**Background**
Survey and inspection crews watch power lines, coasts and forests from sites without a runway. They need a long-range drone that takes off and lands vertically but cruises on a fixed wing. It is battery-powered, so it can be recharged from a site generator. The maker is a small sheet-metal and plastics workshop. It has no laminating room, and at this volume it cannot pay for hard moulding tools.

**Goals**
- Carry 1.5 kg of payload for 1.5 hours at about 25 m/s.
- Take off and land inside a cleared square of 5 m.
- Keep the energy for landing out of reach of the cruise.
- Go into a van and be rigged by two people with hand tools.

**Constraints**
- Volume: 25 a year.
- Take-off mass: 22 kg.
- Van space: 2.4 × 1.2 m and 0.7 m high, for the whole aircraft, taken apart.
- Loads: a 2.5 g pull-up, and landings at a sink rate of 1.5 m/s.
- Weather: rain, and air up to 40 °C in full sun.
- Camera turret, supplied by the customer and counted in the payload: 0.6 kg, ball 88 mm across, base 84 mm across, four M3 threads on a 50 mm square. It needs a free view ahead, below and to both sides.
- Safety: someone on the ground must be able to cut all propeller drives without reaching into a propeller's disc. Flight control must stay alive when the drives are cut.
- Cost: at most €9,000 in parts and labour for the bare airframe, without drives, batteries, avionics and turret.

# The design

## What the flight asks for

The limit is 22 kg. My parts list adds up to an estimated 24.4 kg with the turret, and 25.3 kg with the whole payload. I therefore size at 25.3 kg, a weight of 248 N.

Four rotors of 559 mm sweep 0.98 m². Ideal hover power is 248^1.5 / √(2 × 1.225 × 0.98) = 2.5 kW. With a figure of merit of 0.7 and motors at 90%, the packs give about 4 kW.

Cruise is far cheaper. With an assumed lift-to-drag ratio of 14, drag is 18 N, or 440 W at 25 m/s. Propeller, motor and avionics raise that to about 780 W.

## Separate drives for lifting and cruising

A plain multirotor loses at once. Even at 22 kg these rotors draw 3.2 kW, so 1.5 hours takes 4.9 kWh, or almost 20 kg of cells at 250 Wh/kg.

Tilting the lift rotors would save the cruise drive. But their pitch is 183 mm, so at their top speed of 6,500 rpm they screw forward at only 20 m/s. A coarser pitch would spoil the hover. I keep four fixed lift rotors and add a pusher of 305 mm pitch, which reaches 46 m/s at 9,000 rpm.

Two booms, 864 mm apart, carry the lift rotors and the tail. The rotor discs clear the body by more than 60 mm at the side. The price is a tight spot aft, where the pusher's disc passes the rear lift discs at about 10 mm.

## Two packs, so that cruise cannot eat the landing

One lithium-polymer pack could do both jobs, but at 160 Wh/kg the cruise energy would weigh 8.3 kg. A lithium-ion pack of 1,330 Wh weighs 5.3 kg, but gives only 60 A. So a second pack, 8 Ah and 2.2 kg, feeds lift alone. Hover takes about 90 A, so half of it lasts 160 s. Each pack has its own power switch. Flight control is fed from both packs ahead of the switches. Through plain diodes it would draw on whichever pack has the higher voltage, and at an assumed 20 W could take 0.7 of the lift pack's 8 Ah in 1.5 hours. The model still has those diodes. The lift pack must instead feed it through a converter set to 28 V, which is not drawn yet. The cruise pack stays above 30 V (12 × 2.5 V) and carries flight control alone until it fails. Then the converter takes over without a break.

## Motors against their loads

- **Lift:** each rotor carries 62 N at about 5,000 rpm and needs 0.9 kW, or 1.7 N m. The motor is rated at 1.6 N m and peaks at 3.2, so hover lies slightly above its continuous rating. Full thrust is 105 N each, 1.7 times the weight. Two ball bearings on an 8 mm shaft carry it, without a reducer.
- **Pusher:** cruise needs about 630 W, or 1.0 N m at an assumed 6,000 rpm, against 1.3 N m rated. Its 60 N of thrust presses the firewall on a ledge in the tail cone, so the bond is not pulled.
- **Control surfaces:** the aileron is the largest. At 30 m/s, with a hinge-moment coefficient of 0.3, it needs about 0.2 N m. One type of thin servo, rated at 0.6 N m through 300:1 gears, serves all five surfaces. Equal arms make each surface turn as its servo does.
- **Camera:** the turret brings its own pan and tilt drives.

## A wing that parts just outside the booms

The span is 3.5 m, with a chord of 245 mm inboard and 115 mm at the winglets. The joints lie at 452 mm from the centre, so the travelling width is set by the motor pods.

In the pull-up each outer panel lifts 200 N at 980 mm. At the joint that is 106 N m, which puts about 125 MPa in the 20 × 2.4 mm square joiner. At the body the 25 × 2.3 mm centre spar sees 186 N m and about 137 MPa. Both are 6061-T6, which yields near 240 MPa. Outboard of the joiner a 4 mm web of 7075 takes over, at about 140 MPa.

The skins are ABS, formed from 1.2 mm sheet. Foam cores and plywood webs keep them from buckling.

## Booms that stop at the motors

A motor hung under an unbroken boom would sit 22 mm lower and deepen its 47 mm pod by as much. I stop the tube and bolt a plate across instead. The rear plate is a milled channel, because it also carries the tail.

At full thrust the 25 × 1.5 mm boom bends with 105 N × 433 mm = 45 N m. The weak section is the slot for the wing's electrical plug, where the stress rises to about 150 MPa. The boom is 6061-T6 too. Slit collars hold it without welding.

## Legs that spring

A landing at 1.5 m/s puts 490 N on each main leg, 170 mm behind its clamp. In a 42 × 6 mm strip that is 330 MPa, which 6061 would not bear and 7075, yielding near 480 MPa, does. The nose leg takes 1,160 N on a 92 mm lever. Its 26 × 5 mm section sees about 1,000 MPa, so it is spring steel. An aluminium beam carries its moment into the next frame.

## Making 25 a year without moulds

Laminating is out. So are injection tools: thirty shapes at €5,000 or more each would add €6,000 to each of a year's 25 airframes, against a limit of €9,000.

- **Large shells** are vacuum-formed ABS on cheap hollow tools, with draft on the walls round the ailerons.
- **Nose, tail cone, pods, fins and control surfaces** are printed in ASA, mostly with 1.3 mm walls of two beads.
- **Frames and trays** are mostly laser-cut plywood. Tabs set the stations of most frames. Frames that take bolts are aluminium plate.
- **Booms, joiners and the centre wing's spars** are sawn from stock tube, and the outer spars are laser-cut from plate. Metal ribs and collars are milled.

Motors, controllers, propellers, servos, packs, connectors and avionics are bought.

## Leads, assembly and service

The lift leads run from the power board through four 80 A fuses, the centre wing and the booms. Blind-mating plugs close as wing and booms are bolted on. The pusher's lead goes straight aft through a 60 A fuse.

Wing panels are bonded first. The battery tray, its frames, the board and the tail cone form a keel that is bonded into the belly. Then come nose, pusher, centre wing, booms, stabiliser and outer wings. Packs, hatch and lift rotors follow, and the arming plug goes in last. In the field each outer wing slides on and takes one M5 screw. The packs come out through the hatch, the lift pack first, because the cruise pack has to slide forward from under the wing.

## Check against the brief

- **Payload 1.5 kg:** missed for now. The thrust is there, but only the turret's 0.6 kg has a mount. The other 0.9 kg needs a mounting plate, its place worked out with the balance. Hover lies above the lift motors' continuous rating: either they must be larger, or their heating over 160 s in 40 °C air must be worked out and then tested.
- **1.5 hours at 25 m/s:** missed for now, for want of wing area. The energy is to be tested: the estimate uses 26 of 30 Ah. The wing works at a lift coefficient near 1.0, only about 15% above stalling speed if it stalls at 1.3. The usual 30% needs about 1.3 times the wing area (1.3² × 1.0 / 1.3), which costs mass. It must come from a wider chord, as more span would eat into the 5 m square.
- **Mass 22 kg:** missed, at an estimated 25.3 kg before the larger wing. Aluminium and plastics weigh more here than laminates would. I find no cheap way to save 3.3 kg, and a shorter flight would have to give up 62% of the 5.3 kg cruise pack: would the buyer accept a heavier aircraft?
- **5 m square:** to be tested. The 3.5 m span leaves 0.75 m on each side, which the autopilot must hold in wind.
- **Landing energy:** missed for now. The pusher has no path to the lift pack, but through the diodes flight control can take 0.7 Ah from it in cruise. With the converter added, flight control turns to it only when the cruise pack fails. Until then the idling converter, at an estimated 20 mA, takes 0.03 of its 8 Ah in 1.5 hours.
- **Van:** met, at 2.11 × 0.95 × 0.52 m with the rotors turned along the booms. The outer wings, 1.46 m long, stand on edge beside it.
- **Two people, hand tools:** to be tested.
- **2.5 g pull-up:** to be tested. The spars hold by the stresses above, but the glued lap between joiner and outer spar needs a load test.
- **Landing at 1.5 m/s:** to be tested with a drop test. The nose leg has the least in hand: the model names only spring steel, so a grade and temper that yield well above 1,000 MPa must be set first.
- **Rain and 40 °C:** to be tested. Controllers are potted and the pods drain. The pusher's controller is estimated at 82 °C on its heat sink. How hot the ABS skins and their glue lines get in full sun has to be worked out.
- **Turret:** it fits, with its 88 mm ball in a 94 mm opening and its screws on a 50 mm square, but the free view is missed dead ahead, where the nose leg crosses it. The turret must move ahead of that leg, and the nose, with its airspeed probe and arming plug, and the balance be worked out again.
- **Stop:** met. Pulling the arming plug under the nose opens both power switches. It lies about 180 mm outside the nearest disc and has an eye for a lanyard. Flight control stays alive.
- **Cost:** not costed. Formed sheet, printing and stock tube serve it, but parts and labour must be added up against the €9,000 before release.
- **Volume:** not costed in hours. No process needs a hard tool, but the printing, milling and bonding time for 25 sets is still to be reckoned.

Two more risks stay open. The 10 mm between pusher and lift discs must be checked with the booms flexing, and widened if they can meet. And with four rotors, losing one in hover loses the aircraft. The manual must therefore keep everyone at least 30 m from the square while it hovers, and as far off as it is high if it hovers higher than that. With the larger wing's weight, the hover power, the cruise energy and the loads on wing and legs must be worked out again. The model that follows still lacks every change asked for above, and must not be released without them.

design.py (build123d, millimetres) builds the pieces and their assembly, and ends with product, the parts list, where each made piece names the folder of its shop programs. Its other words: bodies: what moves as one, the first standing still; joins: how the copies of a body hold; joints: a tree, each at 0 in the pose drawn; loops: pins that close a linkage; cables: drawn only; order: each copy with the way it comes from, and how far; show: about six seconds of the product at work; yearly: how many are made in a year; spec: the ratings, loads, sizes and flows of such a product; drives: what moves each axis; tools: tool points with their payload; balances: it walks, flies, swims or balances. Part 1 of 4:

FILE: design.py
"""Long-range VTOL fixed-wing drone: four lift rotors on twin booms, a pusher, and a high tail.

x runs along the span to the port tip, y aft, z up from the ground.
"""
import functools
import math
from bisect import bisect
from itertools import accumulate

from build123d import *


SIDES = (1, -1)  # port, starboard
BOND = 0.1  # glue line under a formed shell
SEAM = 0.3  # between two shells
WALL = 1.3  # printed walls: two beads
INSERT_D, INSERT_L = 4, 4  # heat-set insert M3
CLEAR = {2: 2.4, 3: 3.4, 4: 4.5, 5: 5.5, 6: 6.6}  # clearance holes

# Fuselage: a body of revolution; its pieces have their origin on its axis
AXIS_Z = 230
NOSE_Y, WAIST_Y, TAIL_Y, HULL_R = -714, -60, 689, 104
NOSE_FULLNESS, TAIL_FULLNESS = (2.6, 0.42), (1.8, 0.72)
SHELL_SHEET, SHELL = 2, 1.3  # before and after forming
NOSE_JOINT, HATCH_END, TAIL_JOINT = -600, -110, 250
COWL_END, SPINNER_Y = 389, 392
LIP = 14  # lap of a printed section under the formed shells
HATCH_SCREWS, SADDLE_GAP = (NOSE_JOINT + 8, HATCH_END - 7), 1
HATCH_TURN = 70  # degrees from the top: a screw near each corner holds the hatch's sides down in flight
SILL = (26, 3, 150)  # strip under the hatch's rear edge: width, thickness, degrees
PROBE_Y, PROBE_D, PROBE_WALL, PROBE_SEAT = -967, 10, 1, 45
PITOT_L, PITOT_D = 50, 8
PLY, TRAY_T, SHELF_T = 6, 4, 3  # frames, battery tray, shelves
LEG_FRAME_Y, BAY_FRAME_Y, FLOOR_FRAME_Y, TAIL_FRAME_Y, FIREWALL_Y = -561, -398, -173, 230, 328  # front faces
RAIL_W, RAIL_Z, COAMING_T, HATCH_PLAY = 9, -PLY, 4, 0.6  # side rails stiffen the belly's open edge; the hatch laps the coamings on them
FRAME_RIM, WING_FRAME_T = 10, 10
TRAY_Z, TRAY_W, TRAY_TAIL_W, TRAY_END = -56, 132, 56, 312  # battery tray
FRAME_TAB, FRAME_TAB_X = 16, 45  # the frames' tabs in its slots set their stations
DECK_Z, DECK_W, DECK_Y = -15, 120, -575  # avionics tray
DECK_TAB, DECK_TAB_X, DECK_SCREW_X = (20, 5), 25, 54  # its tabs in the bay frame, and its screws in the leg frame
CABLE_WAY = (66, 51)  # in the wing frames
LOOM_EYE, LOOM_EYE_AT, KEEL_WAY_D, KEEL_WAY = 9, (78, 4), 10, (25, -77)  # cable ways in the bay frame: beside the packs' way out, and under the tray
FRAME_BUSH, RIB_BUSH = (10, 12, 15, 18), (7.7, 12, 9, 16)  # round cables: bore, outside, length, flange
KEY_HOLE = 7  # lets a key and a screw M3 through
SHELF_Y, SHELF_Z, SHELF_W, CROSS_BAR, TOP_BAR = -95, 34, 84, 8, 8  # shelf of the power switches and the distribution board
FIREWALL_R, FIREWALL_T, FIREWALL_LEDGE = 69.5, 5, 4.5  # the pusher's thrust presses it on a ledge in the tail cone
PUSHER_PLATE_T, PUSHER_PLATE_R, PUSHER_PLATE_PCD = 5, 53, 92
SADDLE_SEAL, SEAL_DISC = (7, 5, 2.2, 72), (16, 0.2)  # ahead of the wing: width, thickness, squeeze, degrees; over the wing bolts
INLETS, INLET_SIZE = [(x, -200) for x in (-27, -9, 9, 27)], (9, 44)  # cooling air

# Equipment
CRUISE_PACK, LIFT_PACK = (128, 260, 76), (108, 185, 52)  # 12S6P of 21700 cells; 12S of pouch cells
CRUISE_PACK_Y, PACK_PLAY, PACK_STOP = -47, 1, (36, 24, 30)  # the packs put the centre of gravity a tenth of the chord ahead of the neutral point
LIFT_PACK_Y = CRUISE_PACK_Y - (CRUISE_PACK[1] + LIFT_PACK[1]) / 2 - PACK_PLAY
STRAP_W, STRAP_T, PAD_T = 20, 1.5, 2
PADDED_PACK = (*LIFT_PACK[:2], LIFT_PACK[2] + PAD_T)  # a foam pad keeps the pouches off the tray's screws
STRAPS = [(CRUISE_PACK, CRUISE_PACK_Y - 100), (LIFT_PACK, LIFT_PACK_Y - 65), (LIFT_PACK, LIFT_PACK_Y + 65)]
BOARD, BOARD_R, BOARD_Y, BOARD_HOLES, BOARD_HOLE_D, SPACER_H = (140, 128, 2), 4, 43, (76, 112), 3.2, 5
PACK_HANDLE = (100, 14, 1.5)
PACK_PLUG, PACK_PLUG_X, LIFT_PLUG_Y, CRUISE_PLUG_Z = (34, 16, 14), 16, -300, 12
POWER_SWITCH, POWER_SWITCH_X = (28, 56, 16), 26
PUSHER_FUSE, PUSHER_FUSE_Y, PUSHER_X = (14, 44, 16), 192, 5  # in the pusher's lead, which passes over the board
SOCKET, SOCKET_X, MAIN_HOLE = (52, 20, 10), 20, 4.4  # wing and boom connectors, and the board's holes for their legs
PACK_PINS, LOOM_PINS = (8, 10, 18, 2), (5, 8, 11, 4)  # power pins: diameter, length, pitch, number
# where the leads are soldered to the power board, in its own axes, and the holes for the heavy ones
PLUS_X, MINUS_X, PACK_PAD_Y, LIFT_PAD_Y = PACK_PLUG_X + PACK_PINS[2] / 2, PACK_PLUG_X - PACK_PINS[2] / 2, -54, -35
PACK_PADS = {"LIFT+": (-PLUS_X, LIFT_PAD_Y), "LIFT-": (-MINUS_X, PACK_PAD_Y), "CRUISE-": (MINUS_X, PACK_PAD_Y)}
SWITCH_PADS, PUSHER_PAD, PUSHER_SIGNAL_PADS = [(s * 35, -48.5) for s in SIDES], (-PUSHER_X, -42), (-12, 59)
AUTOPILOT_PADS, COMPUTER_PADS, ARMING_PADS = (64, -49), (-61, -52), (-66, -52)
LIFT_HOLE, PUSHER_HOLE = 6, 3.5
ARMING_D, ARMING_L, ARMING_Y, ARMING_TURN = 12, 14, -690, -135  # arming socket, under the nose and clear of all propellers
DAMPER_D, DAMPER_H, DAMPER_TAP, DAMPER_PITCH, UNIT_PITCH = 10, 15, 5, 76, 50
DAMPED_PLATE = (90, 90, 2)
AUTOPILOT, AUTOPILOT_Y = (60, 60, 20), -442
COMPUTER, COMPUTER_Y, COMPUTER_HOLES = (76, 56, 24), -510, (68, 16)
RADIO, RADIO_X, RADIO_Y = (26, 56, 14), 16, -440
GNSS_D, GNSS_H, GNSS_X, GNSS_Y = 44, 14, 28, -548
AIRSPEED, AIRSPEED_Y = (20, 16, 12), -505
RANGEFINDER, RANGEFINDER_Y, RANGEFINDER_PITCH, RANGEFINDER_HOLE = (30, 22, 38), -272, 20, 20
CAMERA_Y, CAMERA_Z, CAMERA_R, CAMERA_W, LENS_D = -344, 94, 44, 58, 32
TURRET_D, TURRET_H, TURRET_HOLE = 84, 11, 94

# Wing; its pieces have their origin at the leading edge, on the chord plane and the centre line
WING_Y, WING_Z = -68, 307
ROOT_CHORD, TIP_CHORD, JOINT_X, TIP_X = 245, 115, 452, 1620
THICKNESS, UPPER_SHARE, TRAILING_EDGE = 0.135, 0.7, 1.2  # of the chord; of the thickness; mm
SKIN_SHEET, SKIN, SKIN_BOND, DRAFT = 1.2, 1.08, 0.19, 1.5  # before and after forming; glue line; degrees
STATIONS = (0, 0.02, 0.05, 0.1, 0.17, 0.25, 0.35, 0.5, 0.65, 0.8, 0.9, 1)
# x, z, lean, leading edge, chord
WINGLET = [(TIP_X, 0, 0, 0, TIP_CHORD), (1655, 1, 6, 4, 107), (1690, 12, 28, 13, 91), (1720, 35, 48, 25, 70), (1740, 65, 64, 38, 50), (1750, 95, 74, 50, 32)]
SPIGOT = 16  # winglet in the skins
SPAR, SPAR_WALL, SPAR_R, SPAR_Y, SPAR_Z = 25, 2.3, 3, 74, 6.5  # centre spar
REAR_SPAR_D, REAR_SPAR_Y, REAR_SPAR_Z = 10, 166, 4.5
JOINER, JOINER_WALL, JOINER_IN, JOINER_BOLTS, LOCK_X = 20, 2.4, 150, (485, 580), 353
JOINER_NUT, JOINER_NOSE = (25, 15, 15), (9, 14, 9)  # the nose: length, tip, spigot
DOWEL_D, DOWEL_L, DOWEL_AT = 8, 24, (15, 4)
PIN_D, PIN_L, PIN_SEAT = 3, 16, 3.1  # bonded pins ISO 2338
AILERON_PLUG_D, AILERON_PLUG_AT = 8, (97, 6)
LOOM_Y, LOOM_Z, LOOM_WINDOW = 132, 5, (48, 14)  # cable way in the centre ribs
BRIDGE_W, BRIDGE_T = 40, 3  # strips through that way, from which the connectors hang
ROOT_RIB_X, ROOT_RIB_T, ROOT_RIB_R, RIB_T, FORMER_XS, FORMER_T = 52, 15, 2.6, 8, (180, 290), 3
FEET_Y, FOOT_Z = (38, 193), -10.5  # the ribs' feet, on which fuselage and booms hang
WING_BOLTS_Y, WING_BOLT_SEAT = (38, 185), 4.5
MAIN_WEB_T, WEB_T, FRONT_WEB_Y = 4, 3, 22
# Cores of rigid foam keep the skins from buckling under load and in the sun
CENTRE_CORE_XS, CENTRE_CORE_T = (86, 133, 205, 248, 320, 366), 20
INNER_CORE, OUTER_CORE, TRAILING_CORE, CORE_END = (470, 990), (1068, 1420), (462, 890), 0.88  # from x to x; share of the chord
CORE_GAP, CORE_R, CORE_FLOOR = 1, 4.5, 3  # for foaming glue at the webs; inside corners; under the lead's groove
HINGE_SHARE, AILERON_X, AILERON_L = 0.74, 900, 692
COVE, COVE_GAP, NOTCH_R = 7.2, 4.5, 2.5  # rear web and the skins' rear wall, ahead of the hinge; that wall's corners
HINGE_W, END_GAP, KNUCKLE_R, AILERON_BEVEL = 12, 0.5, 3.6, 22
HINGE_XS = (16, (AILERON_L - HINGE_W) / 2, AILERON_L - HINGE_W - 16)
AILERON_PLAY = 2.1  # the middle hinge locates the aileron; at its ends and its other hinges it has room to grow and shrink more than the wing
TENON, AILERON_SPIGOT = (-1.5, 2), 10  # a hinge block's tenon, below and above the hinge; the outer half in the inner
AILERON_HORN, AILERON_LINK_TILT = 150, 4  # along the hinge from the aileron's inner end; degrees

# Booms and pods; origin on the boom's axis
BOOM_X, BOOM_Z, BOOM_D, BOOM_WALL = 432, 281, 25, 1.5
ROTORS_Y = (-478, 565)
CLAMP_W, CLAMP_L, CLAMP_H, CLAMP_SLIT, CLAMP_HOLES = 42, 30, 15.5, 1, (32, 18)
CLAMP_BORE, CLAMP_COUNTERBORE = BOOM_D + 0.1, (8, 5.5)
CLAMP_AFT, CLAMP_AHEAD = 121, -73  # from a rotor's axis
LOCATOR_HOLE, TUBE_NOTCH = 4.1, (5, 8)  # a screw in each clamp, and a key in each fin, clock and locate the tubes
BOOM_SLOT, BOOM_PLUG_H = (15, 57), 3
BUSH_BORE, BUSH_L, BUSH_FLANGE = 19, 8, 1.5  # in the tubes' ends
PLATE_T, PLATE_W = 6, 54  # motor plates
MOTOR_DROP = 6  # a lift motor's seat, under its plate
# The rear plate is a channel, as stiff as the boom that it carries on to the tail tube
CHANNEL_W, FLANGE_T, FLANGE_H, CHANNEL_BULGE, CHANNEL_R, CHANNEL_END_R, MOTOR_SEAT_L = 42.5, 3.5, 13, 28, 4.5, 7, 40
LEAD_GROOVE, LEAD_GROOVE_Y, LEAD_GUARD, LEAD_GUARD_Y = (17.4, 3), (-44, 44), (17.1, 8.7), (-36, 20)  # the leads pass over the motor in a plastic duct
# from the rotor's axis: y, half width, bottom, top
POD = [(30, 42, -19, 28), (80, 38, -19, 27), (136, 30, -19, 26), (175, 20, -17, 20)]
POD_FRONT, POD_REAR = (-70, 200), (-112, 210)
POD_NOSE, POD_END, POD_FULLNESS, POD_MOUTH = 50, (15.5, -15.5, 16), 5, 73
POD_TOP_SCREWS, POD_SCREW_SEAT = {POD_FRONT: (30, CLAMP_AFT), POD_REAR: (CLAMP_AHEAD, CLAMP_AFT)}, 24.5
POST_BOSS = 4  # on the channel's flanges
POD_POSTS = {POD_FRONT: [(23, 54), (-23, 88)], POD_REAR: [(s * (CHANNEL_W / 2 + POST_BOSS), y) for s, y in ((-1, 54), (1, 84))]}
POD_POST_TOP, POST_GRIP = {POD_FRONT: CLAMP_H, POD_REAR: CLAMP_H - FLANGE_H}, 3.5
TAIL_SOCKET, TAIL_SOCKET_AT, TAIL_PLUG = (30, 9, 16), (7, 66), (14, 8, 14)  # under the rear controller

# Drives
# diameter, height, shaft, bearings' outside and width (688; 6001), length of the propeller's pilot
LIFT_MOTOR, CRUISE_MOTOR = (70, 35, 8, 16, 5, 2.5), (70, 62, 12, 28, 8, 16)
MOTOR_PCD, PROP_PCD, MOTOR_BASE, PILOT_D = 36, 20, (46, 8), 8
ESC, ESC_Y, ESC_HOLES, CRUISE_ESC_Y = (32, 58, 16), 71, 44, 281
SINK_W, SINK_L, SINK_T, SINK_R = 84, 60, 2, 0.5  # heat sink of the pusher's controller
SINK_FINS = (1.5, 18, 7.5, 4)  # thickness, height, pitch, number on each side
HUB_D, HUB_H, PROP_WASHER_T = 30, 12, 2
# radius, chord, thickness
LIFT_BLADE = [(9, 15, 6), (40, 25, 6), (90, 36, 4.5), (150, 34, 3.5), (220, 26, 2.4), (265, 18, 1.6), (279.5, 9, 1)]
PUSHER_BLADE = [(9, 15, 7), (40, 20, 8), (70, 28, 6), (110, 36, 4), (150, 30, 2.6), (170, 20, 1.8), (178, 9, 1)]
LIFT_PITCH, PUSHER_PITCH, PUSHER_ANGLE = 183, 305, 48
# Shaft, backplate and plates are stiff enough to put the spinner's whirl at 1.5 times its top speed
BACKPLATE_R, BACKPLATE_T, BACKPLATE_EDGE, BACKPLATE_HUB, BACKPLATE_RIM = 66, 8, 3, 18, (5, 8)
SPINNER_SCREW_Y, SPINNER_SCREW_R, BLADE_SLOT = SPINNER_Y + 5, 70.5, (30, 35)
# Screws from each blade: the first holds the slot's edge in; the uneven pattern lets the spinner on only the way it was balanced
SPINNER_TURNS = [blade + s * turn for blade, turns in ((0, (24, 67)), (180, (24, 63))) for s in SIDES for turn in turns]

# Legs: straight runs and bends (length, then angle and inside radius) from the fixed end
# They spring back from a landing at 1.5 m/s
LEG_T, NOSE_LEG_T = 6, 5
NOSE_LEG_Y, NOSE_LEG_W = LEG_FRAME_Y + PLY, (26, 14)
NOSE_LEG = [(45, 22, 51), (104, 108, 51), (8, 0, 0)]
NOSE_LEG_BOLTS, LEG_SLOT = (13, 25), (32, 14)
BEAM_T, BEAM_Z, BEAM_TENON, BEAM_TAP = 10, (-72, -40), 10, 17  # the nose leg's moment goes through a beam to the bay frame
MAIN_LEG_W = (CLAMP_W, 16)
MAIN_LEG = [(30, -85, 36), (22, 23, 340), (28, 105, 84), (48, 0, 0)]  # the first bend is as tight as 7075 bears

# Tail
FIN_LEAN, STAB_Z, STAB_LAND = 9.5, 513, 1.5
FIN_ROOT, FIN_TIP = (951, 171, 19), (1020, 76, 10)  # leading edge, chord, thickness
BULLET_D, BULLET_Y, TAIL_TUBE_END = 30, (945, 1128), 1005
RUDDER_Y, RUDDER_SPAN, RUDDER_HORN = 1072, (22, 205), 85
STAB_CHORD, STAB_THICKNESS, STAB_HALF = 118, 0.125, 398
STAB_SPAR_D, STAB_SPAR_Y, STAB_SPAR_HALF, STAB_CELL_HALF, STAB_SCREWS = 6, 10, 330, 370, (16, 41)
ELEVATOR_Y, ELEVATOR_HALF, ELEVATOR_HORN, ELEVATOR_PINS = 1094, 300, 24, (9, 20)
CONTACT, CONTACT_Y, CONTACT_H = (4.5, 12), sum(STAB_SCREWS) / 2, (6, 3.5)  # between port fin and stabiliser, and its depth in each

# Servo linkage, the same at all five surfaces: x along the hinge, y aft, the horn toward -z
ROD_D, ROD_SEAT, ROD_EYE = 3, 3.2, 3.3
LINK_L, ARM_L, HORN_T, BALL_W, BALL_D = 44, 16, 2, 5, 5
SERVO, SERVO_GAP, SERVO_AXIS, SERVO_LUGS, SERVO_LUG_T = (30, 30, 10), 3, 7.5, 36, 1.6
WAVE_WASHER_T = 0.5  # DIN 137, pressed flat
SERVO_PLUG, LEAD_WAY = (4, 8, 8), (9, 4.5)  # each way passes the plug
COVER, COVER_X, COVER_SCREWS, COVER_SEAT = (58, 44, 1), 17, 48, 5.2


# ---------------------------------------------------------------- lofted bodies

def section(x, y0, y1, z0, z1, n, mid, slope, side):
    """The outline across X at x: y0 to y1 wide at height mid, z0 to z1 high. n: 2 an ellipse, 3 full, 6 nearly square; (above, below) if they differ. Both halves lean in from mid by slope, the draft."""
    y, half, edges = (y0 + y1) / 2, (y1 - y0) / 2, []
    for high, power in zip((z1 - mid, z0 - mid), n if isinstance(n, tuple) else (n, n)):
        if abs(high) < 1e-6:
            edges.append(Edge.make_line((x, y1, mid), (x, y0, mid)))
            continue
        lean = min(slope * abs(high), 0.6 * half)
        turns = [k * math.pi / 400 for k in range(401)]
        rise = [abs(math.sin(t)) ** (2 / power) if 0 < k < 400 else 0 for k, t in enumerate(turns)]
        fine = [Vector(x, y + (half - lean * r) * math.copysign(abs(math.cos(t)) ** (2 / power), math.cos(t)), mid + high * r) for t, r in zip(turns, rise)]
        run = [0, *accumulate((b - a).length for a, b in zip(fine, fine[1:]))]
        spots = [(bisect(run, s := run[-1] * k / 12) - 1, s) for k in range(1, 12)]
        points = [fine[0], *(fine[i] + (fine[i + 1] - fine[i]) * ((s - run[i]) / (run[i + 1] - run[i])) for i, s in spots), fine[-1]]
        ways = [Vector(0, -lean, way * high).normalized() * (run[-1] / 12) for way in (1, -1)]
        edges.append(Edge.make_spline(points, ways, parameters=list(range(13)), scale=False))
    return Wire([edges[side < 0], Edge.make_line((x, y0, mid), (x, y1, mid))] if side else edges)


def rounded(s, depth, how):
    """Rows that close the end s over depth: a "dome", a barrel about "y" or "z" (which narrows at its tip, for draft), or "flat" with an edge of that radius."""
    x, y0, y1, z0, z1, n, mid = s
    y, out = (y0 + y1) / 2, []
    for f in (0.12, 0.2, 0.3, 0.4, 0.5, 0.6, 0.7, 0.8, 0.87, 0.93, 0.97, 0.99, 1):
        fy, fz = {"dome": (f, f), "y": (1, f), "z": (f, 1 - (1 - f) ** 4 * 1.3), "flat": (1, 1)}[how]
        edge = abs(depth) * (1 - f) * (how == "flat")
        out.append((x + depth * (1 - math.sqrt(1 - f * f)), y + (y0 - y) * fy + edge, y + (y1 - y) * fy - edge, mid + (z0 - mid) * fz + edge, mid + (z1 - mid) * fz - edge, n, mid))
    return out


def even(rows):
    """Rows at even steps, on curves that pass through the given ones and never overshoot them: a loft through uneven sections bulges."""
    flat = [(*r[:5], *(r[5] if isinstance(r[5], tuple) else (r[5], r[5])), r[6]) for r in rows]
    steps = [math.hypot(b[0] - a[0], max(abs(v - u) for u, v in zip(a[1:5], b[1:5]))) for a, b in zip(flat, flat[1:])]
    rates = [[(v - u) / h for u, v in zip(a, b)] for a, b, h in zip(flat, flat[1:], steps)]
    slopes = [rates[0], *([2 * p * q / (p + q) if p * q > 0 else 0 for p, q in zip(a, b)] for a, b in zip(rates, rates[1:])), rates[-1]]
    out, count = [], min(max(round(sum(steps) / 15), 20), 40)
    for i in range(count):
        s, k = i * sum(steps) / (count - 1), 0
        while k < len(steps) - 1 and s > steps[k]:
            s, k = s - steps[k], k + 1
        t, h = s / steps[k], steps[k]
        r = [(1 + 2 * t) * (1 - t) ** 2 * a + t * (1 - t) ** 2 * h * p + t * t * (3 - 2 * t) * b + t * t * (t - 1) * h * q for a, b, p, q in zip(flat[k], flat[k + 1], slopes[k], slopes[k + 1])]
        out.append((*r[:5], (r[5], r[6]), r[7]))
    return out


def laid(rows, wall, start, end, past):
    rows = [(*r[:5], r[5] if len(r) > 5 else 2.5, r[6] if len(r) > 6 else (r[3] + r[4]) / 2) for r in rows]
    if wall:
        slope = lambda k, i: (rows[min(k + 1, len(rows) - 1)][i] - rows[max(k - 1, 0)][i]) / (rows[min(k + 1, len(rows) - 1)][0] - rows[max(k - 1, 0)][0])
        rows = [(r[0], *(r[i] + wall * math.hypot(1, slope(k, i)) * (1 if i % 2 else -1) for i in range(1, 5)), *r[5:]) for k, r in enumerate(rows)]
    for way, how in ((1, start), (-1, end)):
        first, rest = (rows[0], rows[1:]) if way > 0 else (rows[-1], rows[-2::-1])
        first = (first[0] + way * (wall if how else -past * bool(wall)), *first[1:])
        rows = ((rounded(first, way * max(how[0] - wall, 1), how[1]) if how else [first]) + rest)[::way]
    return even(rows)


def body(rows, wall=0.0, start=None, end=None, side=0, past=1.0, draft=1.5, at=Plane.XY):
    """A smooth solid along X through rows (x, y0, y1, z0, z1, n, mid); n and mid may be left off; mid = z0 (a flat bottom) is for solid bodies with square or dome ends only.
    start, end: (depth, "dome", "y", "z" or "flat") closes that end inside the first or last x, round or with an edge radius, and the next row lies further in than depth; None cuts it square and leaves it open.
    With wall: the room inside, which runs past an open end. side: 1 or -1 gives only what lies above or below mid; a room then reaches 1 past it, so that a half shell is the one less the other. at: where X, Y and Z lie."""
    rows = [(*r[:6], r[6] - side * bool(wall)) for r in laid(rows, wall, start, end, past)]
    near = [(rows[max(k - 1, 0)], rows[min(k + 1, len(rows) - 1)]) for k in range(len(rows))]
    steep = [min(math.hypot(1, max(abs(b[1] - a[1]), abs(b[2] - a[2])) / (b[0] - a[0])), 4) for a, b in near]
    return Solid.make_loft([at * section(*r, math.tan(math.radians(draft)) * s, side) for r, s in zip(rows, steep)])


# ---------------------------------------------------------------- outer shapes

def block(x0, x1, y0, y1, z0, z1):
    (x0, x1), (y0, y1), (z0, z1) = sorted((x0, x1)), sorted((y0, y1)), sorted((z0, z1))
    return Solid.make_box(x1 - x0, y1 - y0, z1 - z0, Plane((x0, y0, z0)))


def rod(a, b, d):
    way = Vector(b) - Vector(a)
    return Solid.make_cylinder(d / 2, way.length, Plane(a, z_dir=way))


def grid(x, y):
    return [(i * x / 2, j * y / 2) for i in SIDES for j in SIDES]


def circle_of(d, count=4, start=45):
    return [(d / 2 * math.cos(a), d / 2 * math.sin(a)) for a in (math.radians(start + 360 * k / count) for k in range(count))]


def mirrored(shape):
    with BuildPart() as other:
        add(shape)
        mirror(about=Plane.YZ, mode=Mode.REPLACE)
    return other.part


def opposite(place):
    """The place on the starboard side of a piece that is mirrored, or symmetric, in its own x."""
    p = Plane(place)
    flip = lambda v: Vector(-v.X, v.Y, v.Z)
    return Plane(flip(p.origin), x_dir=-flip(p.x_dir), z_dir=flip(p.z_dir)).location


def both(place):
    return [place, opposite(place)]


def both_flat(place, thickness):
    """The two places of a flat piece, which is turned over on the starboard side."""
    return [place, opposite(place) * Pos(0, 0, thickness) * Rot(0, 180, 0)]


def across(x):
    """A rib's place: its x runs aft, its y up, its thickness toward port."""
    return Plane.YZ.offset(x).location


def athwart(y, thickness):
    """A frame's place: its x runs to port, its y up, and its front face lies at y."""
    return Plane.XZ.offset(-y - thickness).location


def hull_radius(y):
    end, (p, q) = (NOSE_Y, NOSE_FULLNESS) if y < WAIST_Y else (TAIL_Y, TAIL_FULLNESS)
    return HULL_R * max(1 - ((y - WAIST_Y) / (end - WAIST_Y)) ** p, 0) ** q


def hull_slope(y):
    return (hull_radius(y + 0.05) - hull_radius(y - 0.05)) / 0.1


def inner_radius(y, inset):
    return hull_radius(y) - inset * math.hypot(1, hull_slope(y))


def seat_radius(y, thickness, inset=SHELL + BOND):
    """The largest disc of that thickness that stands inside the shells at y."""
    return round(min(inner_radius(y, inset), inner_radius(y + thickness, inset)), 2)


def hull(*outline):
    """A piece of the fuselage, revolved from an outline of points (r, y) and runs (y0, y1, inset from the outside)."""
    edges, ends = [], []
    for item in outline:
        if len(item) == 2:
            ends += [Vector(*item)] * 2
            continue
        y0, y1, inset = item
        ys = [y0 + (y1 - y0) * (1 - math.cos(math.pi * k / 14)) / 2 for k in range(15)]
        edges.append(Edge.make_spline([(inner_radius(y, inset), y) for y in ys]))
        ends += [edges[-1] @ 0, edges[-1] @ 1]
    edges += [Edge.make_line(a, b) for a, b in zip(ends[1::2], ends[2::2] + ends[:1])]
    return Solid.revolve(Face(Wire(edges)), 360, Axis.Y).rotate(Axis.Y, 20)


def hull_solid(y0, y1, inset=0.0):
    return hull((y0, y1, inset), (0, y1), (0, y0))


def hull_side(side):
    """All that lies above (side 1) or below the fuselage's parting."""
    return block(-200, 200, NOSE_Y, TAIL_Y, side * SEAM / 2, side * 200)


def on_hull(y, turn=0, depth=0.0):
    """A place on the fuselage with z along its outward normal; turn is measured about the axis from the top."""
    return Rot(0, turn, 0) * Pos(0, y, hull_radius(y)) * Rot(math.degrees(math.atan(hull_slope(y))), 0, 0) * Pos(0, 0, -depth)


def swell(s):
    """Half thickness of a NACA four-digit section of thickness 1, at the share s of its chord."""
    return 5 * (0.2969 * math.sqrt(s) - 0.126 * s - 0.3516 * s ** 2 + 0.2843 * s ** 3 - 0.1036 * s ** 4)


def foil_height(chord, thickness, s):
    return thickness * swell(s) + TRAILING_EDGE / 2 * s


def foil_curve(chord, thickness, side, inset=0.0, last=1.0):
    """The upper (side 1) or lower side of a section, in the y-z plane."""
    shares, points = [s for s in STATIONS if s <= last], [Vector(0, 1.15 * inset, 0)]
    for s in shares[1:]:
        slope = (foil_height(chord, thickness, s) - foil_height(chord, thickness, s - 1e-4)) / (1e-4 * chord)
        step = inset / math.hypot(1, slope)
        points.append(Vector(0, s * chord + step * slope, side * (foil_height(chord, thickness, s) - step)))
    return Edge.make_spline(points, parameters=[math.sqrt(s) for s in shares])


def foil(chord, upper, lower, inset=0.0, last=1.0):
    a, b = foil_curve(chord, upper, 1, inset, last), foil_curve(chord, lower, -1, inset, last)
    return Wire([a, Edge.make_line(a @ 1, b @ 1), b])


def wing_chord(x):
    return ROOT_CHORD + (TIP_CHORD - ROOT_CHORD) * (x - JOINT_X) / (TIP_X - JOINT_X)


def wing_depth(chord, side):
    return 2 * THICKNESS * chord * (UPPER_SHARE if side > 0 else 1 - UPPER_SHARE)


def wing_z(chord, y, side, inset=0.0):
    """Height of the wing's upper or lower side at y behind the leading edge."""
    height = lambda v: foil_height(chord, wing_depth(chord, side), v / chord)
    return side * (height(y) - inset * math.hypot(1, (height(y) - height(y - 0.01)) / 0.01))


def wing_foil(chord, inset=0.0):
    return foil(chord, wing_depth(chord, 1), wing_depth(chord, -1), inset, 0.9 if inset > 0 else 1)


def wing_half(ends, side, inset=0.0, reach=0.0):
    """One side of a wing panel as a solid, between two (x, chord); it goes on by reach past the chord plane."""
    wires = []
    for x, chord in ends:
        curve = foil_curve(chord, wing_depth(chord, side), side, inset)
        a, b = curve @ 0, curve @ 1
        corners = [b, Vector(0, b.Y + reach / 4, -side * reach), Vector(0, a.Y - reach / 10, -side * reach), a]
        wires.append(Pos(x, 0, 0) * Wire([curve, *(Edge.make_line(p, q) for p, q in zip(corners, corners[1:]))]))
    return Solid.make_loft(wires, ruled=True)


def panel_ends(x0, x1):
    return [(x, wing_chord(x)) for x in (x0, x1)]


def centre_ends(half):
    return [(-half, ROOT_CHORD), (half, ROOT_CHORD)]


def wing_core(x0, x1):
    """The room inside an outer panel's skins, less the glue line."""
    return Solid.make_loft([Pos(x, 0, 0) * wing_foil(chord, SKIN + SKIN_BOND) for x, chord in panel_ends(x0, x1)], ruled=True)


def winglet_shape():
    return Solid.make_loft([Pos(x, y, z) * Rot(0, -lean, 0) * wing_foil(chord) for x, z, lean, y, chord in WINGLET])


def pod_half(ends, side, wall=0.0):
    rows = [(ends[0], *POD[0][1:]), *POD, (ends[1], *POD_END)]
    rows = [(y, -w, w, low, top, POD_FULLNESS, 0) for y, w, low, top in rows]
    return body(rows, wall, start=(POD_NOSE, "z"), side=side, at=Plane((0, 0, 0), x_dir=(0, 1, 0), z_dir=(0, 0, 1)))


FIN_HEIGHT = (STAB_Z - BOOM_Z) / math.cos(math.radians(FIN_LEAN))
FIN_TOP_X = BOOM_X - FIN_HEIGHT * math.sin(math.radians(FIN_LEAN))
FIN_AXES = Rot(0, -90 - FIN_LEAN, 0)  # of the port fin on its boom: x up the fin, z inboard


def fin_row(h):
    return [a + (b - a) * h / FIN_HEIGHT for a, b in zip(FIN_ROOT, FIN_TIP)]


def fin_shape(h0, h1, inset=0.0):
    rows = [(h, *fin_row(h)) for h in (h0, h1)]
    return Solid.make_loft([Pos(h, y, 0) * foil(c, t, t, inset, 0.8 if inset else 1) for h, y, c, t in rows], ruled=True)


def bullet_shape():
    (a, b), r = BULLET_Y, BULLET_D / 2
    curve = Edge.make_spline([(r, TAIL_TUBE_END + 20, 0), (0.75 * r, b - 35, 0), (2, b, 0)], [(0, 1, 0), (-0.45, 1, 0)])
    corners = [curve @ 1, (0, b, 0), (0, a, 0), (r - 1, a, 0), (r, a + 8, 0), curve @ 0]
    return Solid.revolve(Face(Wire([curve, *Wire.make_polygon(corners, close=False).edges()])), 360, Axis.Y)


def stab_chord(x):
    return STAB_CHORD - (STAB_CHORD - FIN_TIP[1]) * (x / STAB_HALF) ** 2


def stab_shape(x0, x1, inset=0.0):
    rows = [(x, stab_chord(x)) for x in (x0, (x0 + x1) / 2, x1)]
    return Solid.make_loft([Pos(x, 0, 0) * foil(c, c * STAB_THICKNESS, c * STAB_THICKNESS, inset, 0.8 if inset else 1) for x, c in rows])


def leg_line(runs, heading, thickness):
    """The two faces of a bent leg in the y-z plane, as edges; the first starts at the origin."""
    faces = []
    for offset in (0, thickness):
        way, edges = heading, []
        left = lambda a: Vector(0, -math.sin(math.radians(a)), math.cos(math.radians(a)))
        at = left(way) * offset
        for length, angle, radius in runs:
            edges.append(Edge.make_line(at, at := at + left(way - 90) * length))
            if angle:
                r = radius + thickness - offset if angle > 0 else -radius - offset
                centre = at + left(way) * r
                edges.append(Edge.make_three_point_arc(at, centre - left(way + angle / 2) * r, at := centre - left(way + angle) * r))
                way += angle
        faces.append(edges)
    return faces


def leg_profile(runs, heading, thickness):
    a, b = leg_line(runs, heading, thickness)
    return Face(Wire([*a, Edge.make_line(a[-1] @ 1, b[-1] @ 1), *b, Edge.make_line(b[0] @ 0, a[0] @ 0)]))


def blade(rows, pitch, drop):
    """A propeller blade along x, for a right-hand propeller about z."""
    wires = []
    for r, chord, thickness in rows:
        angle = math.degrees(math.atan(pitch / (2 * math.pi * max(r, rows[2][0])))) * (r > rows[0][0])
        wires.append(Pos(r, 0, drop * min((r - rows[0][0]) / (rows[2][0] - rows[0][0]), 1)) * Rot(angle, 0, 0) * Wire([Edge.make_ellipse(chord / 2, thickness / 2, Plane.YZ)]))
    return Solid.make_loft(wires)


def hinge_point(x):
    chord = wing_chord(x)
    y = HINGE_SHARE * chord
    return Vector(x, y, (wing_z(chord, y, 1) + wing_z(chord, y, -1)) / 2)


HINGE_WAY = (hinge_point(TIP_X) - hinge_point(AILERON_X)).normalized()
AILERON_AXES = Plane(hinge_point(AILERON_X), x_dir=HINGE_WAY, z_dir=HINGE_WAY.cross(Vector(0, 1, 0))).location
AILERON_LINK = AILERON_AXES * Pos(AILERON_HORN, 0, 0) * Rot(AILERON_LINK_TILT, 0, 0)
SWEEP = math.degrees(math.atan2(HINGE_WAY.Y, HINGE_WAY.X))
HINGE_PLAN = Location(tuple(AILERON_AXES.position)[:2], SWEEP)
RUDDER_LINK = FIN_AXES * Pos(RUDDER_HORN, RUDDER_Y, 0) * Rot(0, 180, 0)
ELEVATOR_HINGE = ELEVATOR_Y - FIN_TIP[0]
ELEVATOR_LINK = Pos(ELEVATOR_HORN, ELEVATOR_HINGE, 0)
COVER_Y = SERVO[1] / 2 - SERVO_AXIS - LINK_L  # middle of the servo and its cover
SERVO_X = SERVO_GAP + SERVO[0] / 2


def rear_web_y(x, behind):
    """Where a line that runs so far behind the aileron's hinge crosses the rib at x."""
    return hinge_point(x).Y + behind / HINGE_WAY.X


def aileron_row(along):
    """Place along the hinge, nose radius, chord, and height of the trailing edge."""
    at = (AILERON_AXES * Pos(along, 0, 0)).position
    chord = wing_chord(at.X)
    return along, wing_z(chord, at.Y, 1) - at.Z, (chord - at.Y) * 0.99, -at.Z


def rudder_row(h):
    front, chord, thickness = fin_row(h)
    return h, foil_height(chord, thickness, (RUDDER_Y - front) / chord), front + chord - RUDDER_Y, 0


def elevator_row(x):
    chord = stab_chord(x)
    return x, foil_height(chord, chord * STAB_THICKNESS, ELEVATOR_HINGE / chord), chord - ELEVATOR_HINGE, 0


def flap(rows):
    """A control surface along x, with a round nose about its hinge."""
    wires = []
    for x, r, chord, rise in rows:
        lean = math.asin((r - TRAILING_EDGE / 2) / chord)
        top, bottom = [(x, r * math.sin(lean), s * r * math.cos(lean)) for s in SIDES]
        tail = Wire.make_polygon([bottom, (x, chord, rise - TRAILING_EDGE / 2), (x, chord, rise + TRAILING_EDGE / 2), top], close=False)
        wires.append(Wire([Edge.make_three_point_arc(top, (x, -r, 0), bottom), *tail.edges()]))
    return Solid.make_loft(wires, ruled=len(rows) == 2)


def cove(*rows):
    """The room for a control surface, which follows its nose from row to row."""
    (x0, y0), *between, (x1, y1) = [(x, -r - 0.8) for x, r, *_ in rows]
    corners = [(x0 - END_GAP, y0), *between, (x1 + END_GAP, y1), (x1 + END_GAP, 100), (x0 - END_GAP, 100)]
    return Solid.extrude(Face(Wire.make_polygon([(x, y, -20) for x, y in corners])), (0, 0, 40))


def horn_slot():
    return block(-HORN_T / 2 - 0.1, HORN_T / 2 + 0.1, -20, 12.2, -20, 2.7)


def servo_bay():
    """The pocket for a servo, its lugs, cover, screws and lead, in the linkage's axes."""
    length, width, height = SERVO
    with BuildPart() as bay:
        with BuildSketch(Plane.XY.offset(-COVER_SEAT)):
            with Locations((COVER_X, COVER_Y)):
                RectangleRounded(COVER[0] + 0.6, COVER[1] + 0.6, 3.3)
        extrude(amount=-10)
        add(block(-3, SERVO_GAP + length + 4, COVER_Y - width / 2 - 0.4, COVER_Y + width / 2 + 0.4, -6, height / 2 + 0.2))
        add(block(SERVO_X - 4.4, SERVO_X + 4.4, COVER_Y - COVER[1] / 2 - 0.3, COVER_Y + COVER[1] / 2 + 0.3, -6, SERVO_LUG_T / 2))
        for s in SIDES:  # pilot holes for tapping screws 2.2
            add(rod((SERVO_X, COVER_Y + s * SERVO_LUGS / 2, 0), (SERVO_X, COVER_Y + s * SERVO_LUGS / 2, 5.7), 1.7))
            add(rod((COVER_X + s * COVER_SCREWS / 2, COVER_Y, -6), (COVER_X + s * COVER_SCREWS / 2, COVER_Y, 2), 1.7))
        for end, low in ((SERVO_GAP + length + SERVO_PLUG[2] + 2, -6), (COVER_X + COVER[0] / 2 + 6, -LEAD_WAY[1] / 2)):  # the plug's room, and its way in
            add(block(length, end, -LINK_L - LEAD_WAY[0] / 2, -LINK_L + LEAD_WAY[0] / 2, low, LEAD_WAY[1] / 2))
    return bay.part


def countersink(place, above=6):
    """The hole for a countersunk M3 screw whose head's face lies at place."""
    return place * (rod((0, 0, 0), (0, 0, above), 6.72) + Solid.make_cone(1.7, 3.36, 1.66, Plane((0, 0, -1.66))) + rod((0, 0, -12), (0, 0, -1), CLEAR[3]))


def contact_pocket():
    """The room for the two halves of the contact at the port fin's tip, in the stabiliser's axes."""
    x, y = CONTACT[0] / 2 + BOND, CONTACT[1] / 2 + BOND
    return block(STAB_SCREW_X - x, STAB_SCREW_X + x, CONTACT_Y - y, CONTACT_Y + y, -STAB_LAND - CONTACT_H[0], -STAB_LAND + CONTACT_H[1])


# ---------------------------------------------------------------- fuselage

NOSE_LUGS, SILL_LUGS = [[on_hull(y, s * HATCH_TURN, SHELL + SEAM) for s in SIDES] for y in HATCH_SCREWS]
HATCH_LUGS = NOSE_LUGS + SILL_LUGS
ARMING_ON_HULL = on_hull(ARMING_Y, ARMING_TURN, 1)
WING_FRAMES_Y = [WING_Y + y - WING_FRAME_T / 2 for y in WING_BOLTS_Y]
WING_ON_HULL = Pos(0, WING_Y, WING_Z - AXIS_Z)
FRAME_TOP = WING_Z + FOOT_Z - AXIS_Z
TRAY_TOP, DECK_TOP, BOARD_Z = TRAY_Z + TRAY_T, DECK_Z + TRAY_T, SHELF_Z + SHELF_T + SPACER_H
PUSHER_MOTOR_Y = FIREWALL_Y + FIREWALL_T + PUSHER_PLATE_T
NOSE_LEG_TOP = -leg_profile(NOSE_LEG, -90, NOSE_LEG_T).bounding_box().min.Z - AXIS_Z
LEG_SLOT_Y, BEAM_Y = NOSE_LEG_Y + NOSE_LEG_T / 2 + 1, NOSE_LEG_Y + NOSE_LEG_T
CRUISE_ESC_HOLES = [(0, CRUISE_ESC_Y + s * ESC_HOLES / 2) for s in SIDES]
RANGEFINDER_TAPS = [(s * RANGEFINDER_PITCH / 2, 0) for s in SIDES]
DECK_SCREWS = [(s * DECK_SCREW_X, LEG_FRAME_Y + PLY / 2) for s in SIDES]


def make_nose_cone():
    under, bore, floor = SHELL + BOND, PROBE_D / 2 + 0.1, NOSE_Y + PROBE_SEAT
    with BuildPart() as cone:
        add(hull((NOSE_Y + 0.5, NOSE_JOINT - SEAM - SHELL, 0), (NOSE_JOINT - SEAM, NOSE_JOINT + LIP, under), (NOSE_JOINT + LIP, NOSE_JOINT - 5, under + 1.6),
                 (NOSE_JOINT - 8, NOSE_Y + 10, WALL), (9, NOSE_Y + 10), (9, floor + 3), (bore - 1.2, floor + 3), (bore - 1.2, floor), (bore, floor), (bore, NOSE_Y + 0.5)))
        for lug in NOSE_LUGS:  # for the hatch
            add(lug * rod((0, 0, -8), (0, 0, 0), 10))
            add(lug * rod((0, 0, -10), (0, 0, 1), INSERT_D), mode=Mode.SUBTRACT)
        add(ARMING_ON_HULL * rod((0, 0, -5), (0, 0, -0.2), ARMING_D + 6))  # boss and seat of the arming socket
        add(ARMING_ON_HULL * (rod((0, 0, -6), (0, 0, 0), ARMING_D + 2 * BOND) + rod((0, 0, 0), (0, 0, 3), ARMING_D + 4.4)), mode=Mode.SUBTRACT)
    return cone.part


def make_belly_shell():
    with BuildPart() as shell:
        add(hull((NOSE_JOINT, TAIL_JOINT, 0), (TAIL_JOINT, NOSE_JOINT, SHELL)))
        add(hull_side(-1), mode=Mode.INTERSECT)
        extrude(belly_openings(), amount=2 * HULL_R, dir=(0, 0, -1), mode=Mode.SUBTRACT)
    return shell.part


def belly_openings():
    with BuildSketch() as openings:
        with Locations((0, CAMERA_Y)):
            Circle(TURRET_HOLE / 2)
        with Locations((0, RANGEFINDER_Y)):
            Circle(RANGEFINDER_HOLE / 2)
        with Locations((0, LEG_SLOT_Y)):
            RectangleRounded(*LEG_SLOT, 3)
        with Locations(*INLETS):
            SlotOverall(INLET_SIZE[1], INLET_SIZE[0], rotation=90)
    return openings.sketch


def make_hatch():
    with BuildPart() as hatch:
        add(hull((NOSE_JOINT, HATCH_END, 0), (HATCH_END, NOSE_JOINT, SHELL)))
        add(hull_side(1), mode=Mode.INTERSECT)
        for lug in HATCH_LUGS:
            add(lug * rod((0, 0, -1), (0, 0, 5), CLEAR[3]), mode=Mode.SUBTRACT)
    return hatch.part


def saddle_opening():
    """What is routed out of the saddle, for the wing to lie in."""
    rim = []
    for s in STATIONS[2:]:
        y = WING_Y + s * ROOT_CHORD
        rim.append((math.sqrt(hull_radius(y) ** 2 - (WING_Z - AXIS_Z + wing_z(ROOT_CHORD, s * ROOT_CHORD, -1) - 2 * SEAM) ** 2), y))
    front, back = WING_Y - SADDLE_GAP, WING_Y + ROOT_CHORD + SADDLE_GAP
    rim = [(rim[0][0] - 1.5, front), *rim[:-1], (rim[-1][0] + 1.5, back)]
    with BuildSketch() as opening:
        with BuildLine():
            Spline(*rim)
            Spline(*[(-x, y) for x, y in rim])
            for x, y in (rim[0], rim[-1]):
                Line((x, y), (-x, y))
        make_face()
        fillet(opening.vertices(), 3)
    return opening.sketch


def make_wing_saddle():
    with BuildPart() as saddle:
        add(hull((HATCH_END + SEAM, TAIL_JOINT, 0), (TAIL_JOINT, HATCH_END + SEAM, SHELL)))
        add(hull_side(1), mode=Mode.INTERSECT)
        extrude(saddle_opening(), amount=2 * HULL_R, dir=(0, 0, 1), mode=Mode.SUBTRACT)
    return saddle.part


SILL_R = round(hull_radius(HATCH_END) - SHELL - 0.16, 2)
SILL_TAPS = [Rot(0, s * HATCH_TURN, 0) * Pos(0, HATCH_SCREWS[1], SILL_R) for s in SIDES]


def make_hatch_sill():
    width, thickness, angle = SILL
    with BuildPart() as sill:
        with BuildSketch(Plane.YZ.rotated((0, -angle / 2, 0))):
            with Locations((HATCH_END, SILL_R - thickness / 2)):
                Rectangle(width, thickness)
        revolve(axis=Axis.Y, revolution_arc=angle)
        with Locations(*SILL_TAPS):
            Hole(1.5, thickness + 1)
    return sill.part


def make_tail_cone():
    under, front, seat, ledge, back = SHELL + BOND, TAIL_JOINT + SEAM, FIREWALL_R + BOND, FIREWALL_R - FIREWALL_LEDGE, FIREWALL_Y + FIREWALL_T
    with BuildPart() as cone:
        add(hull((front, COWL_END, 0), (COWL_END, back, WALL), (seat + 0.5, back), (seat, back - 0.5), (seat, FIREWALL_Y), (ledge, FIREWALL_Y), (ledge, FIREWALL_Y - 2),
                 (FIREWALL_Y - 19, front + 9, WALL), (front + 6, TAIL_JOINT - LIP, under + 1.6), (TAIL_JOINT - LIP, front, under)))
        for x, y in CRUISE_ESC_HOLES:  # drains, through which a key reaches the controller's screws
            add(rod((x, y, 0), (x, y, -HULL_R), KEY_HOLE), mode=Mode.SUBTRACT)
    return cone.part


def make_spinner():
    """Sits on the backplate without play; once painted, the two are balanced together in two planes, to G6.3."""
    seat, rim_end = BACKPLATE_R, SPINNER_Y + BACKPLATE_RIM[1] + BACKPLATE_EDGE
    with BuildPart() as spinner:
        add(hull((SPINNER_Y, TAIL_Y - 1, 0), (0, TAIL_Y - 1), (0, TAIL_Y - 9), (TAIL_Y - 9, rim_end + 8, WALL), (seat - 1.5, rim_end + 3), (seat - 1.5, rim_end), (seat, rim_end), (seat, SPINNER_Y + 0.5), (seat + 0.5, SPINNER_Y)))
        add(block(-HULL_R, HULL_R, SPINNER_Y - 1, SPINNER_Y + BLADE_SLOT[1], -BLADE_SLOT[0] / 2, BLADE_SLOT[0] / 2), mode=Mode.SUBTRACT)
        for place in SPINNER_SCREWS:
            add(countersink(place), mode=Mode.SUBTRACT)
    return spinner.part


SPINNER_SCREWS = [Rot(0, 90 - turn, 0) * Pos(0, SPINNER_SCREW_Y, SPINNER_SCREW_R) for turn in SPINNER_TURNS]
SPINNER_WAYS = [(math.cos(math.radians(turn)), math.sin(math.radians(turn))) for turn in SPINNER_TURNS]


def make_backplate():
    width, depth = BACKPLATE_RIM
    with BuildPart() as plate:
        with BuildSketch(Plane.XZ):
            Polygon((PILOT_D / 2 + 0.01, 0), (BACKPLATE_R - width, 0), (BACKPLATE_R - width, -depth), (BACKPLATE_R, -depth), (BACKPLATE_R, BACKPLATE_EDGE - 0.5), (BACKPLATE_R - 0.5, BACKPLATE_EDGE),
                    (BACKPLATE_R - width, BACKPLATE_EDGE), (BACKPLATE_HUB, BACKPLATE_T), (PILOT_D / 2 + 0.01, BACKPLATE_T), align=None)
        revolve(axis=Axis.Z)
        with Locations(*circle_of(PROP_PCD)):
            Hole(CLEAR[3] / 2)
        z = SPINNER_SCREW_Y - SPINNER_Y - depth
        for x, y in SPINNER_WAYS:
            add(rod(*[(x * r, y * r, z) for r in (BACKPLATE_R - width - 1, BACKPLATE_R + 1)], 3), mode=Mode.SUBTRACT)
    return plate.part


def flat(sketch, thickness):
    with BuildPart() as piece:
        extrude(sketch, amount=thickness, dir=(0, 0, 1))
    return piece.part


def band(low, high, width=400):
    return Face(Wire.make_polygon([(-width / 2, low), (width / 2, low), (width / 2, high), (-width / 2, high)]))


def frame_sketch(r, tray_width, bar=None):
    """A ring whose sill carries the battery tray; bar gives the heights of a cross bar."""
    with BuildSketch() as frame:
        Circle(r)
        Circle(r - FRAME_RIM, mode=Mode.SUBTRACT)
        add(Face(Wire.make_circle(r - 1)) & band(TRAY_Z - FRAME_RIM, TRAY_Z))
        add(band(TRAY_Z, TRAY_Z + 20, tray_width + 0.6), mode=Mode.SUBTRACT)
        if tray_width == TRAY_W:
            add([Pos(s * FRAME_TAB_X, 0) * band(TRAY_Z - 1, TRAY_TOP - 0.2, FRAME_TAB) for s in SIDES])
        if bar:
            add(Face(Wire.make_circle(r - 1)) & band(*bar))
    return frame.sketch


def leg_frame_sketch():
    with BuildSketch() as frame:
        Circle(seat_radius(LEG_FRAME_Y, PLY))
        add(band(RAIL_Z - BOND, 200), mode=Mode.SUBTRACT)
        add(band(DECK_Z, 200, DECK_W + 1), mode=Mode.SUBTRACT)
        with Locations(*[(0, NOSE_LEG_TOP - down) for down in NOSE_LEG_BOLTS]):
            Circle(CLEAR[5] / 2, mode=Mode.SUBTRACT)
        with Locations(*[(s * 34, -39) for s in SIDES]):
            Circle(15, mode=Mode.SUBTRACT)
    return frame.sketch


def make_leg_frame():
    with BuildPart() as frame:
        extrude(leg_frame_sketch(), amount=PLY, dir=(0, 0, 1))
        for x, _ in DECK_SCREWS:
            add(rod((x, DECK_Z, PLY / 2), (x, DECK_Z - 8, PLY / 2), 3), mode=Mode.SUBTRACT)
    return frame.part


def leg_beam_sketch():
    (low, high), length = BEAM_Z, BAY_FRAME_Y - BEAM_Y
    with BuildSketch() as beam:
        Polygon((0, low), (length + PLY, low), (length + PLY, low + BEAM_TENON), (length - BOND, low + BEAM_TENON), (length - BOND, low + BEAM_TENON + 4), (40, high), (0, high), align=None)
    return beam.sketch

def make_leg_beam():
    """The nose leg is bolted between the leg frame and this beam's end, and bends over its lower corner, below the bolt holes."""
    with BuildPart() as beam:
        extrude(leg_beam_sketch(), amount=BEAM_T)
        for down in NOSE_LEG_BOLTS:
            add(rod((0, NOSE_LEG_TOP - down, BEAM_T / 2), (BEAM_TAP, NOSE_LEG_TOP - down, BEAM_T / 2), 5), mode=Mode.SUBTRACT)
    return beam.part


def make_bay_frame():
    r = seat_radius(BAY_FRAME_Y, PLY)
    with BuildSketch() as frame:
        add(frame_sketch(r, TRAY_W, (DECK_Z - 6, DECK_TOP + 5)))
        add(Face(Wire.make_circle(r - 1)) & band(-r, TRAY_Z - 1))
        add(band(BEAM_Z[0] - BOND, BEAM_Z[0] + BEAM_TENON + BOND, BEAM_T + 2 * BOND), mode=Mode.SUBTRACT)
        for s in SIDES:
            add(Pos(s * DECK_TAB_X, 0) * band(DECK_Z, DECK_TOP + 0.5, DECK_TAB[0] + 0.6), mode=Mode.SUBTRACT)  # for the avionics tray's tabs
            with Locations((s * LOOM_EYE_AT[0], LOOM_EYE_AT[1])):
                Rectangle(LOOM_EYE + 8, LOOM_EYE + 14)
                Circle(LOOM_EYE / 2, mode=Mode.SUBTRACT)
            with Locations((s * KEEL_WAY[0], KEEL_WAY[1])):
                Circle(KEEL_WAY_D / 2, mode=Mode.SUBTRACT)
    return flat(frame.sketch, PLY)


def make_floor_frame():
    with BuildSketch() as frame:
        add(frame_sketch(seat_radius(FLOOR_FRAME_Y, PLY), TRAY_W))
        add(band(RAIL_Z - BOND, 200), mode=Mode.SUBTRACT)
    return flat(frame.sketch, PLY)


FRONT_BAY, MAIN_BAY = (NOSE_JOINT + LIP + SEAM, BAY_FRAME_Y - BOND), (BAY_FRAME_Y + PLY + BOND, WING_FRAMES_Y[0] - BOND)


def rail(bay, thickness, play):
    """A flat strip that follows the shells' inside, beside their parting."""
    ys = [bay[0] + (bay[1] - bay[0]) * k / 8 for k in range(9)]
    outer = [(math.sqrt(inner_radius(y, SHELL + play) ** 2 - thickness ** 2), y) for y in ys]
    inner = [(inner_radius(y, SHELL) - RAIL_W, y) for y in ys]
    with BuildSketch() as strip:
        with BuildLine():
            for points in (outer, inner):
                Spline(*points)
            for k in (0, -1):
                Line(outer[k], inner[k])
        make_face()
    return flat(strip.sketch, thickness)


def make_front_rail():
    return rail(FRONT_BAY, PLY, BOND)


def make_main_rail():
    return rail(MAIN_BAY, PLY, BOND)


def make_front_coaming():
    return rail(FRONT_BAY, COAMING_T, HATCH_PLAY)


def make_main_coaming():
    return rail(MAIN_BAY, COAMING_T, HATCH_PLAY)


def make_tail_frame():
    return flat(frame_sketch(seat_radius(TAIL_FRAME_Y, PLY), TRAY_TAIL_W), PLY)


def wing_frame_sketch(y):
    r = seat_radius(y, WING_FRAME_T)
    with BuildSketch() as frame:
        add(frame_sketch(r, TRAY_W, (SHELF_Z - CROSS_BAR, FRAME_TOP)))
        add(band(FRAME_TOP, 200), mode=Mode.SUBTRACT)
        add(band(SHELF_Z, FRAME_TOP - TOP_BAR, SHELF_W + 0.6), mode=Mode.SUBTRACT)
        with Locations(*[(s * CABLE_WAY[0], CABLE_WAY[1]) for s in SIDES]):
            Circle(FRAME_BUSH[1] / 2 + BOND, mode=Mode.SUBTRACT)
    return frame.sketch


def wing_frame(y):
    with BuildPart() as frame:
        extrude(wing_frame_sketch(y), amount=WING_FRAME_T)
        for s in SIDES:
            add(rod((s * ROOT_RIB_X, FRAME_TOP, WING_FRAME_T / 2), (s * ROOT_RIB_X, FRAME_TOP - 17, WING_FRAME_T / 2), 6), mode=Mode.SUBTRACT)
    return frame.part


def make_front_wing_frame():
    return wing_frame(WING_FRAMES_Y[0])


def make_rear_wing_frame():
    return wing_frame(WING_FRAMES_Y[1])


def make_window_liner():
    """Keeps the power leads off the edges of a wing frame's window; it stands on the shelf."""
    width, low, high = SHELF_W + 0.6 - 2 * BOND, SHELF_Z + SHELF_T + BOND, FRAME_TOP - TOP_BAR - BOND
    with BuildPart() as liner:
        extrude(Pos(0, 0, -1) * band(low, high, width), amount=WING_FRAME_T + 1)
        extrude(Pos(0, 0, WING_FRAME_T) * band(low, high + 3, width + 6), amount=WALL)
        extrude(band(low - 1, high - WALL, width - 2 * WALL), amount=2 * WING_FRAME_T, both=True, mode=Mode.SUBTRACT)
    return liner.part


def make_firewall():
    with BuildSketch() as wall:
        Circle(FIREWALL_R)
        Circle(PUSHER_PLATE_PCD / 2 - 8, mode=Mode.SUBTRACT)
        with Locations(*circle_of(PUSHER_PLATE_PCD)):
            Circle(2, mode=Mode.SUBTRACT)
        with Locations(*circle_of(2 * PUSHER_PLATE_R + 13, 20, 0)):
            Circle(4.5, mode=Mode.SUBTRACT)  # cooling air
    return flat(wall.sketch, FIREWALL_T)


def make_pusher_plate():
    with BuildSketch() as plate:
        Circle(PUSHER_PLATE_R)
        with Locations(*circle_of(PUSHER_PLATE_PCD), *circle_of(MOTOR_PCD)):
            Circle(CLEAR[4] / 2, mode=Mode.SUBTRACT)
        Circle(6, mode=Mode.SUBTRACT)
        with Locations(*circle_of(62, 4, 0)[:3]):
            Circle(7, mode=Mode.SUBTRACT)
        with Locations((0, -24)):
            RectangleRounded(18, 20, 4, mode=Mode.SUBTRACT)  # motor leads
    return flat(plate.sketch, PUSHER_PLATE_T)


def heat_sink_sketch():
    thickness, height, pitch, count = SINK_FINS
    with BuildSketch() as profile:
        Rectangle(SINK_W, SINK_T, align=(Align.CENTER, Align.MIN))
        with Locations(*[(s * ((SINK_W - thickness) / 2 - k * pitch), 0) for s in SIDES for k in range(count)]):
            Rectangle(thickness, SINK_T + height, align=(Align.CENTER, Align.MIN))
        fillet(profile.vertices(), SINK_R)
    return profile.sketch


def make_heat_sink():
    """A finned profile along z, the way of the cooling air. The pusher's controller lies between its fins, on thermal paste."""
    with BuildPart() as sink:
        extrude(heat_sink_sketch(), amount=SINK_L / 2, both=True)
        with Locations(*[Pos(0, SINK_T, s * ESC_HOLES / 2) * Rot(-90, 0, 0) for s in SIDES]):
            Hole(CLEAR[3] / 2)
    return sink.part


def damper_holes(y):
    return [(a, y + b) for a, b in grid(DAMPER_PITCH, DAMPER_PITCH)]


COMPUTER_SCREWS = [(a, COMPUTER_Y + b) for a, b in grid(*COMPUTER_HOLES)]
SUNK_SCREWS = damper_holes(CAMERA_Y) + [(x, RANGEFINDER_Y + y) for x, y in RANGEFINDER_TAPS]  # under the lift pack


def battery_tray_sketch():
    shoulder = TAIL_FRAME_Y - BOND
    with BuildSketch() as tray:
        add(band(BAY_FRAME_Y, shoulder, TRAY_W))
        add(band(shoulder, TRAY_END, TRAY_TAIL_W))
        for pack, y in STRAPS:
            with Locations(*[(s * (pack[0] / 2 + 2), y) for s in SIDES]):
                Rectangle(4, STRAP_W + 2, mode=Mode.SUBTRACT)
        for y, thickness in ((BAY_FRAME_Y, PLY), (FLOOR_FRAME_Y, PLY), *[(y, WING_FRAME_T) for y in WING_FRAMES_Y]):
            with Locations(*[(s * FRAME_TAB_X, y + thickness / 2) for s in SIDES]):
                Rectangle(FRAME_TAB + 2 * BOND, thickness + 2 * BOND, mode=Mode.SUBTRACT)
        with Locations(*[(0, y) for y in (-95, 30, 170)]):
            RectangleRounded(70, 60, 15, mode=Mode.SUBTRACT)
        with Locations(*SUNK_SCREWS, *CRUISE_ESC_HOLES):
            Circle(CLEAR[3] / 2, mode=Mode.SUBTRACT)
        with Locations(*[(x, CAMERA_Y + y) for x, y in grid(UNIT_PITCH, UNIT_PITCH)]):
            Circle(KEY_HOLE / 2, mode=Mode.SUBTRACT)  # over the camera's screws: it comes out through the belly
    return tray.sketch


def make_battery_tray():
    with BuildPart() as tray:
        extrude(battery_tray_sketch(), amount=TRAY_T)
        with Locations(*[(x, y, TRAY_T) for x, y in SUNK_SCREWS]):
            CounterSinkHole(CLEAR[3] / 2, 3.36, counter_sink_angle=90)
    return tray.part
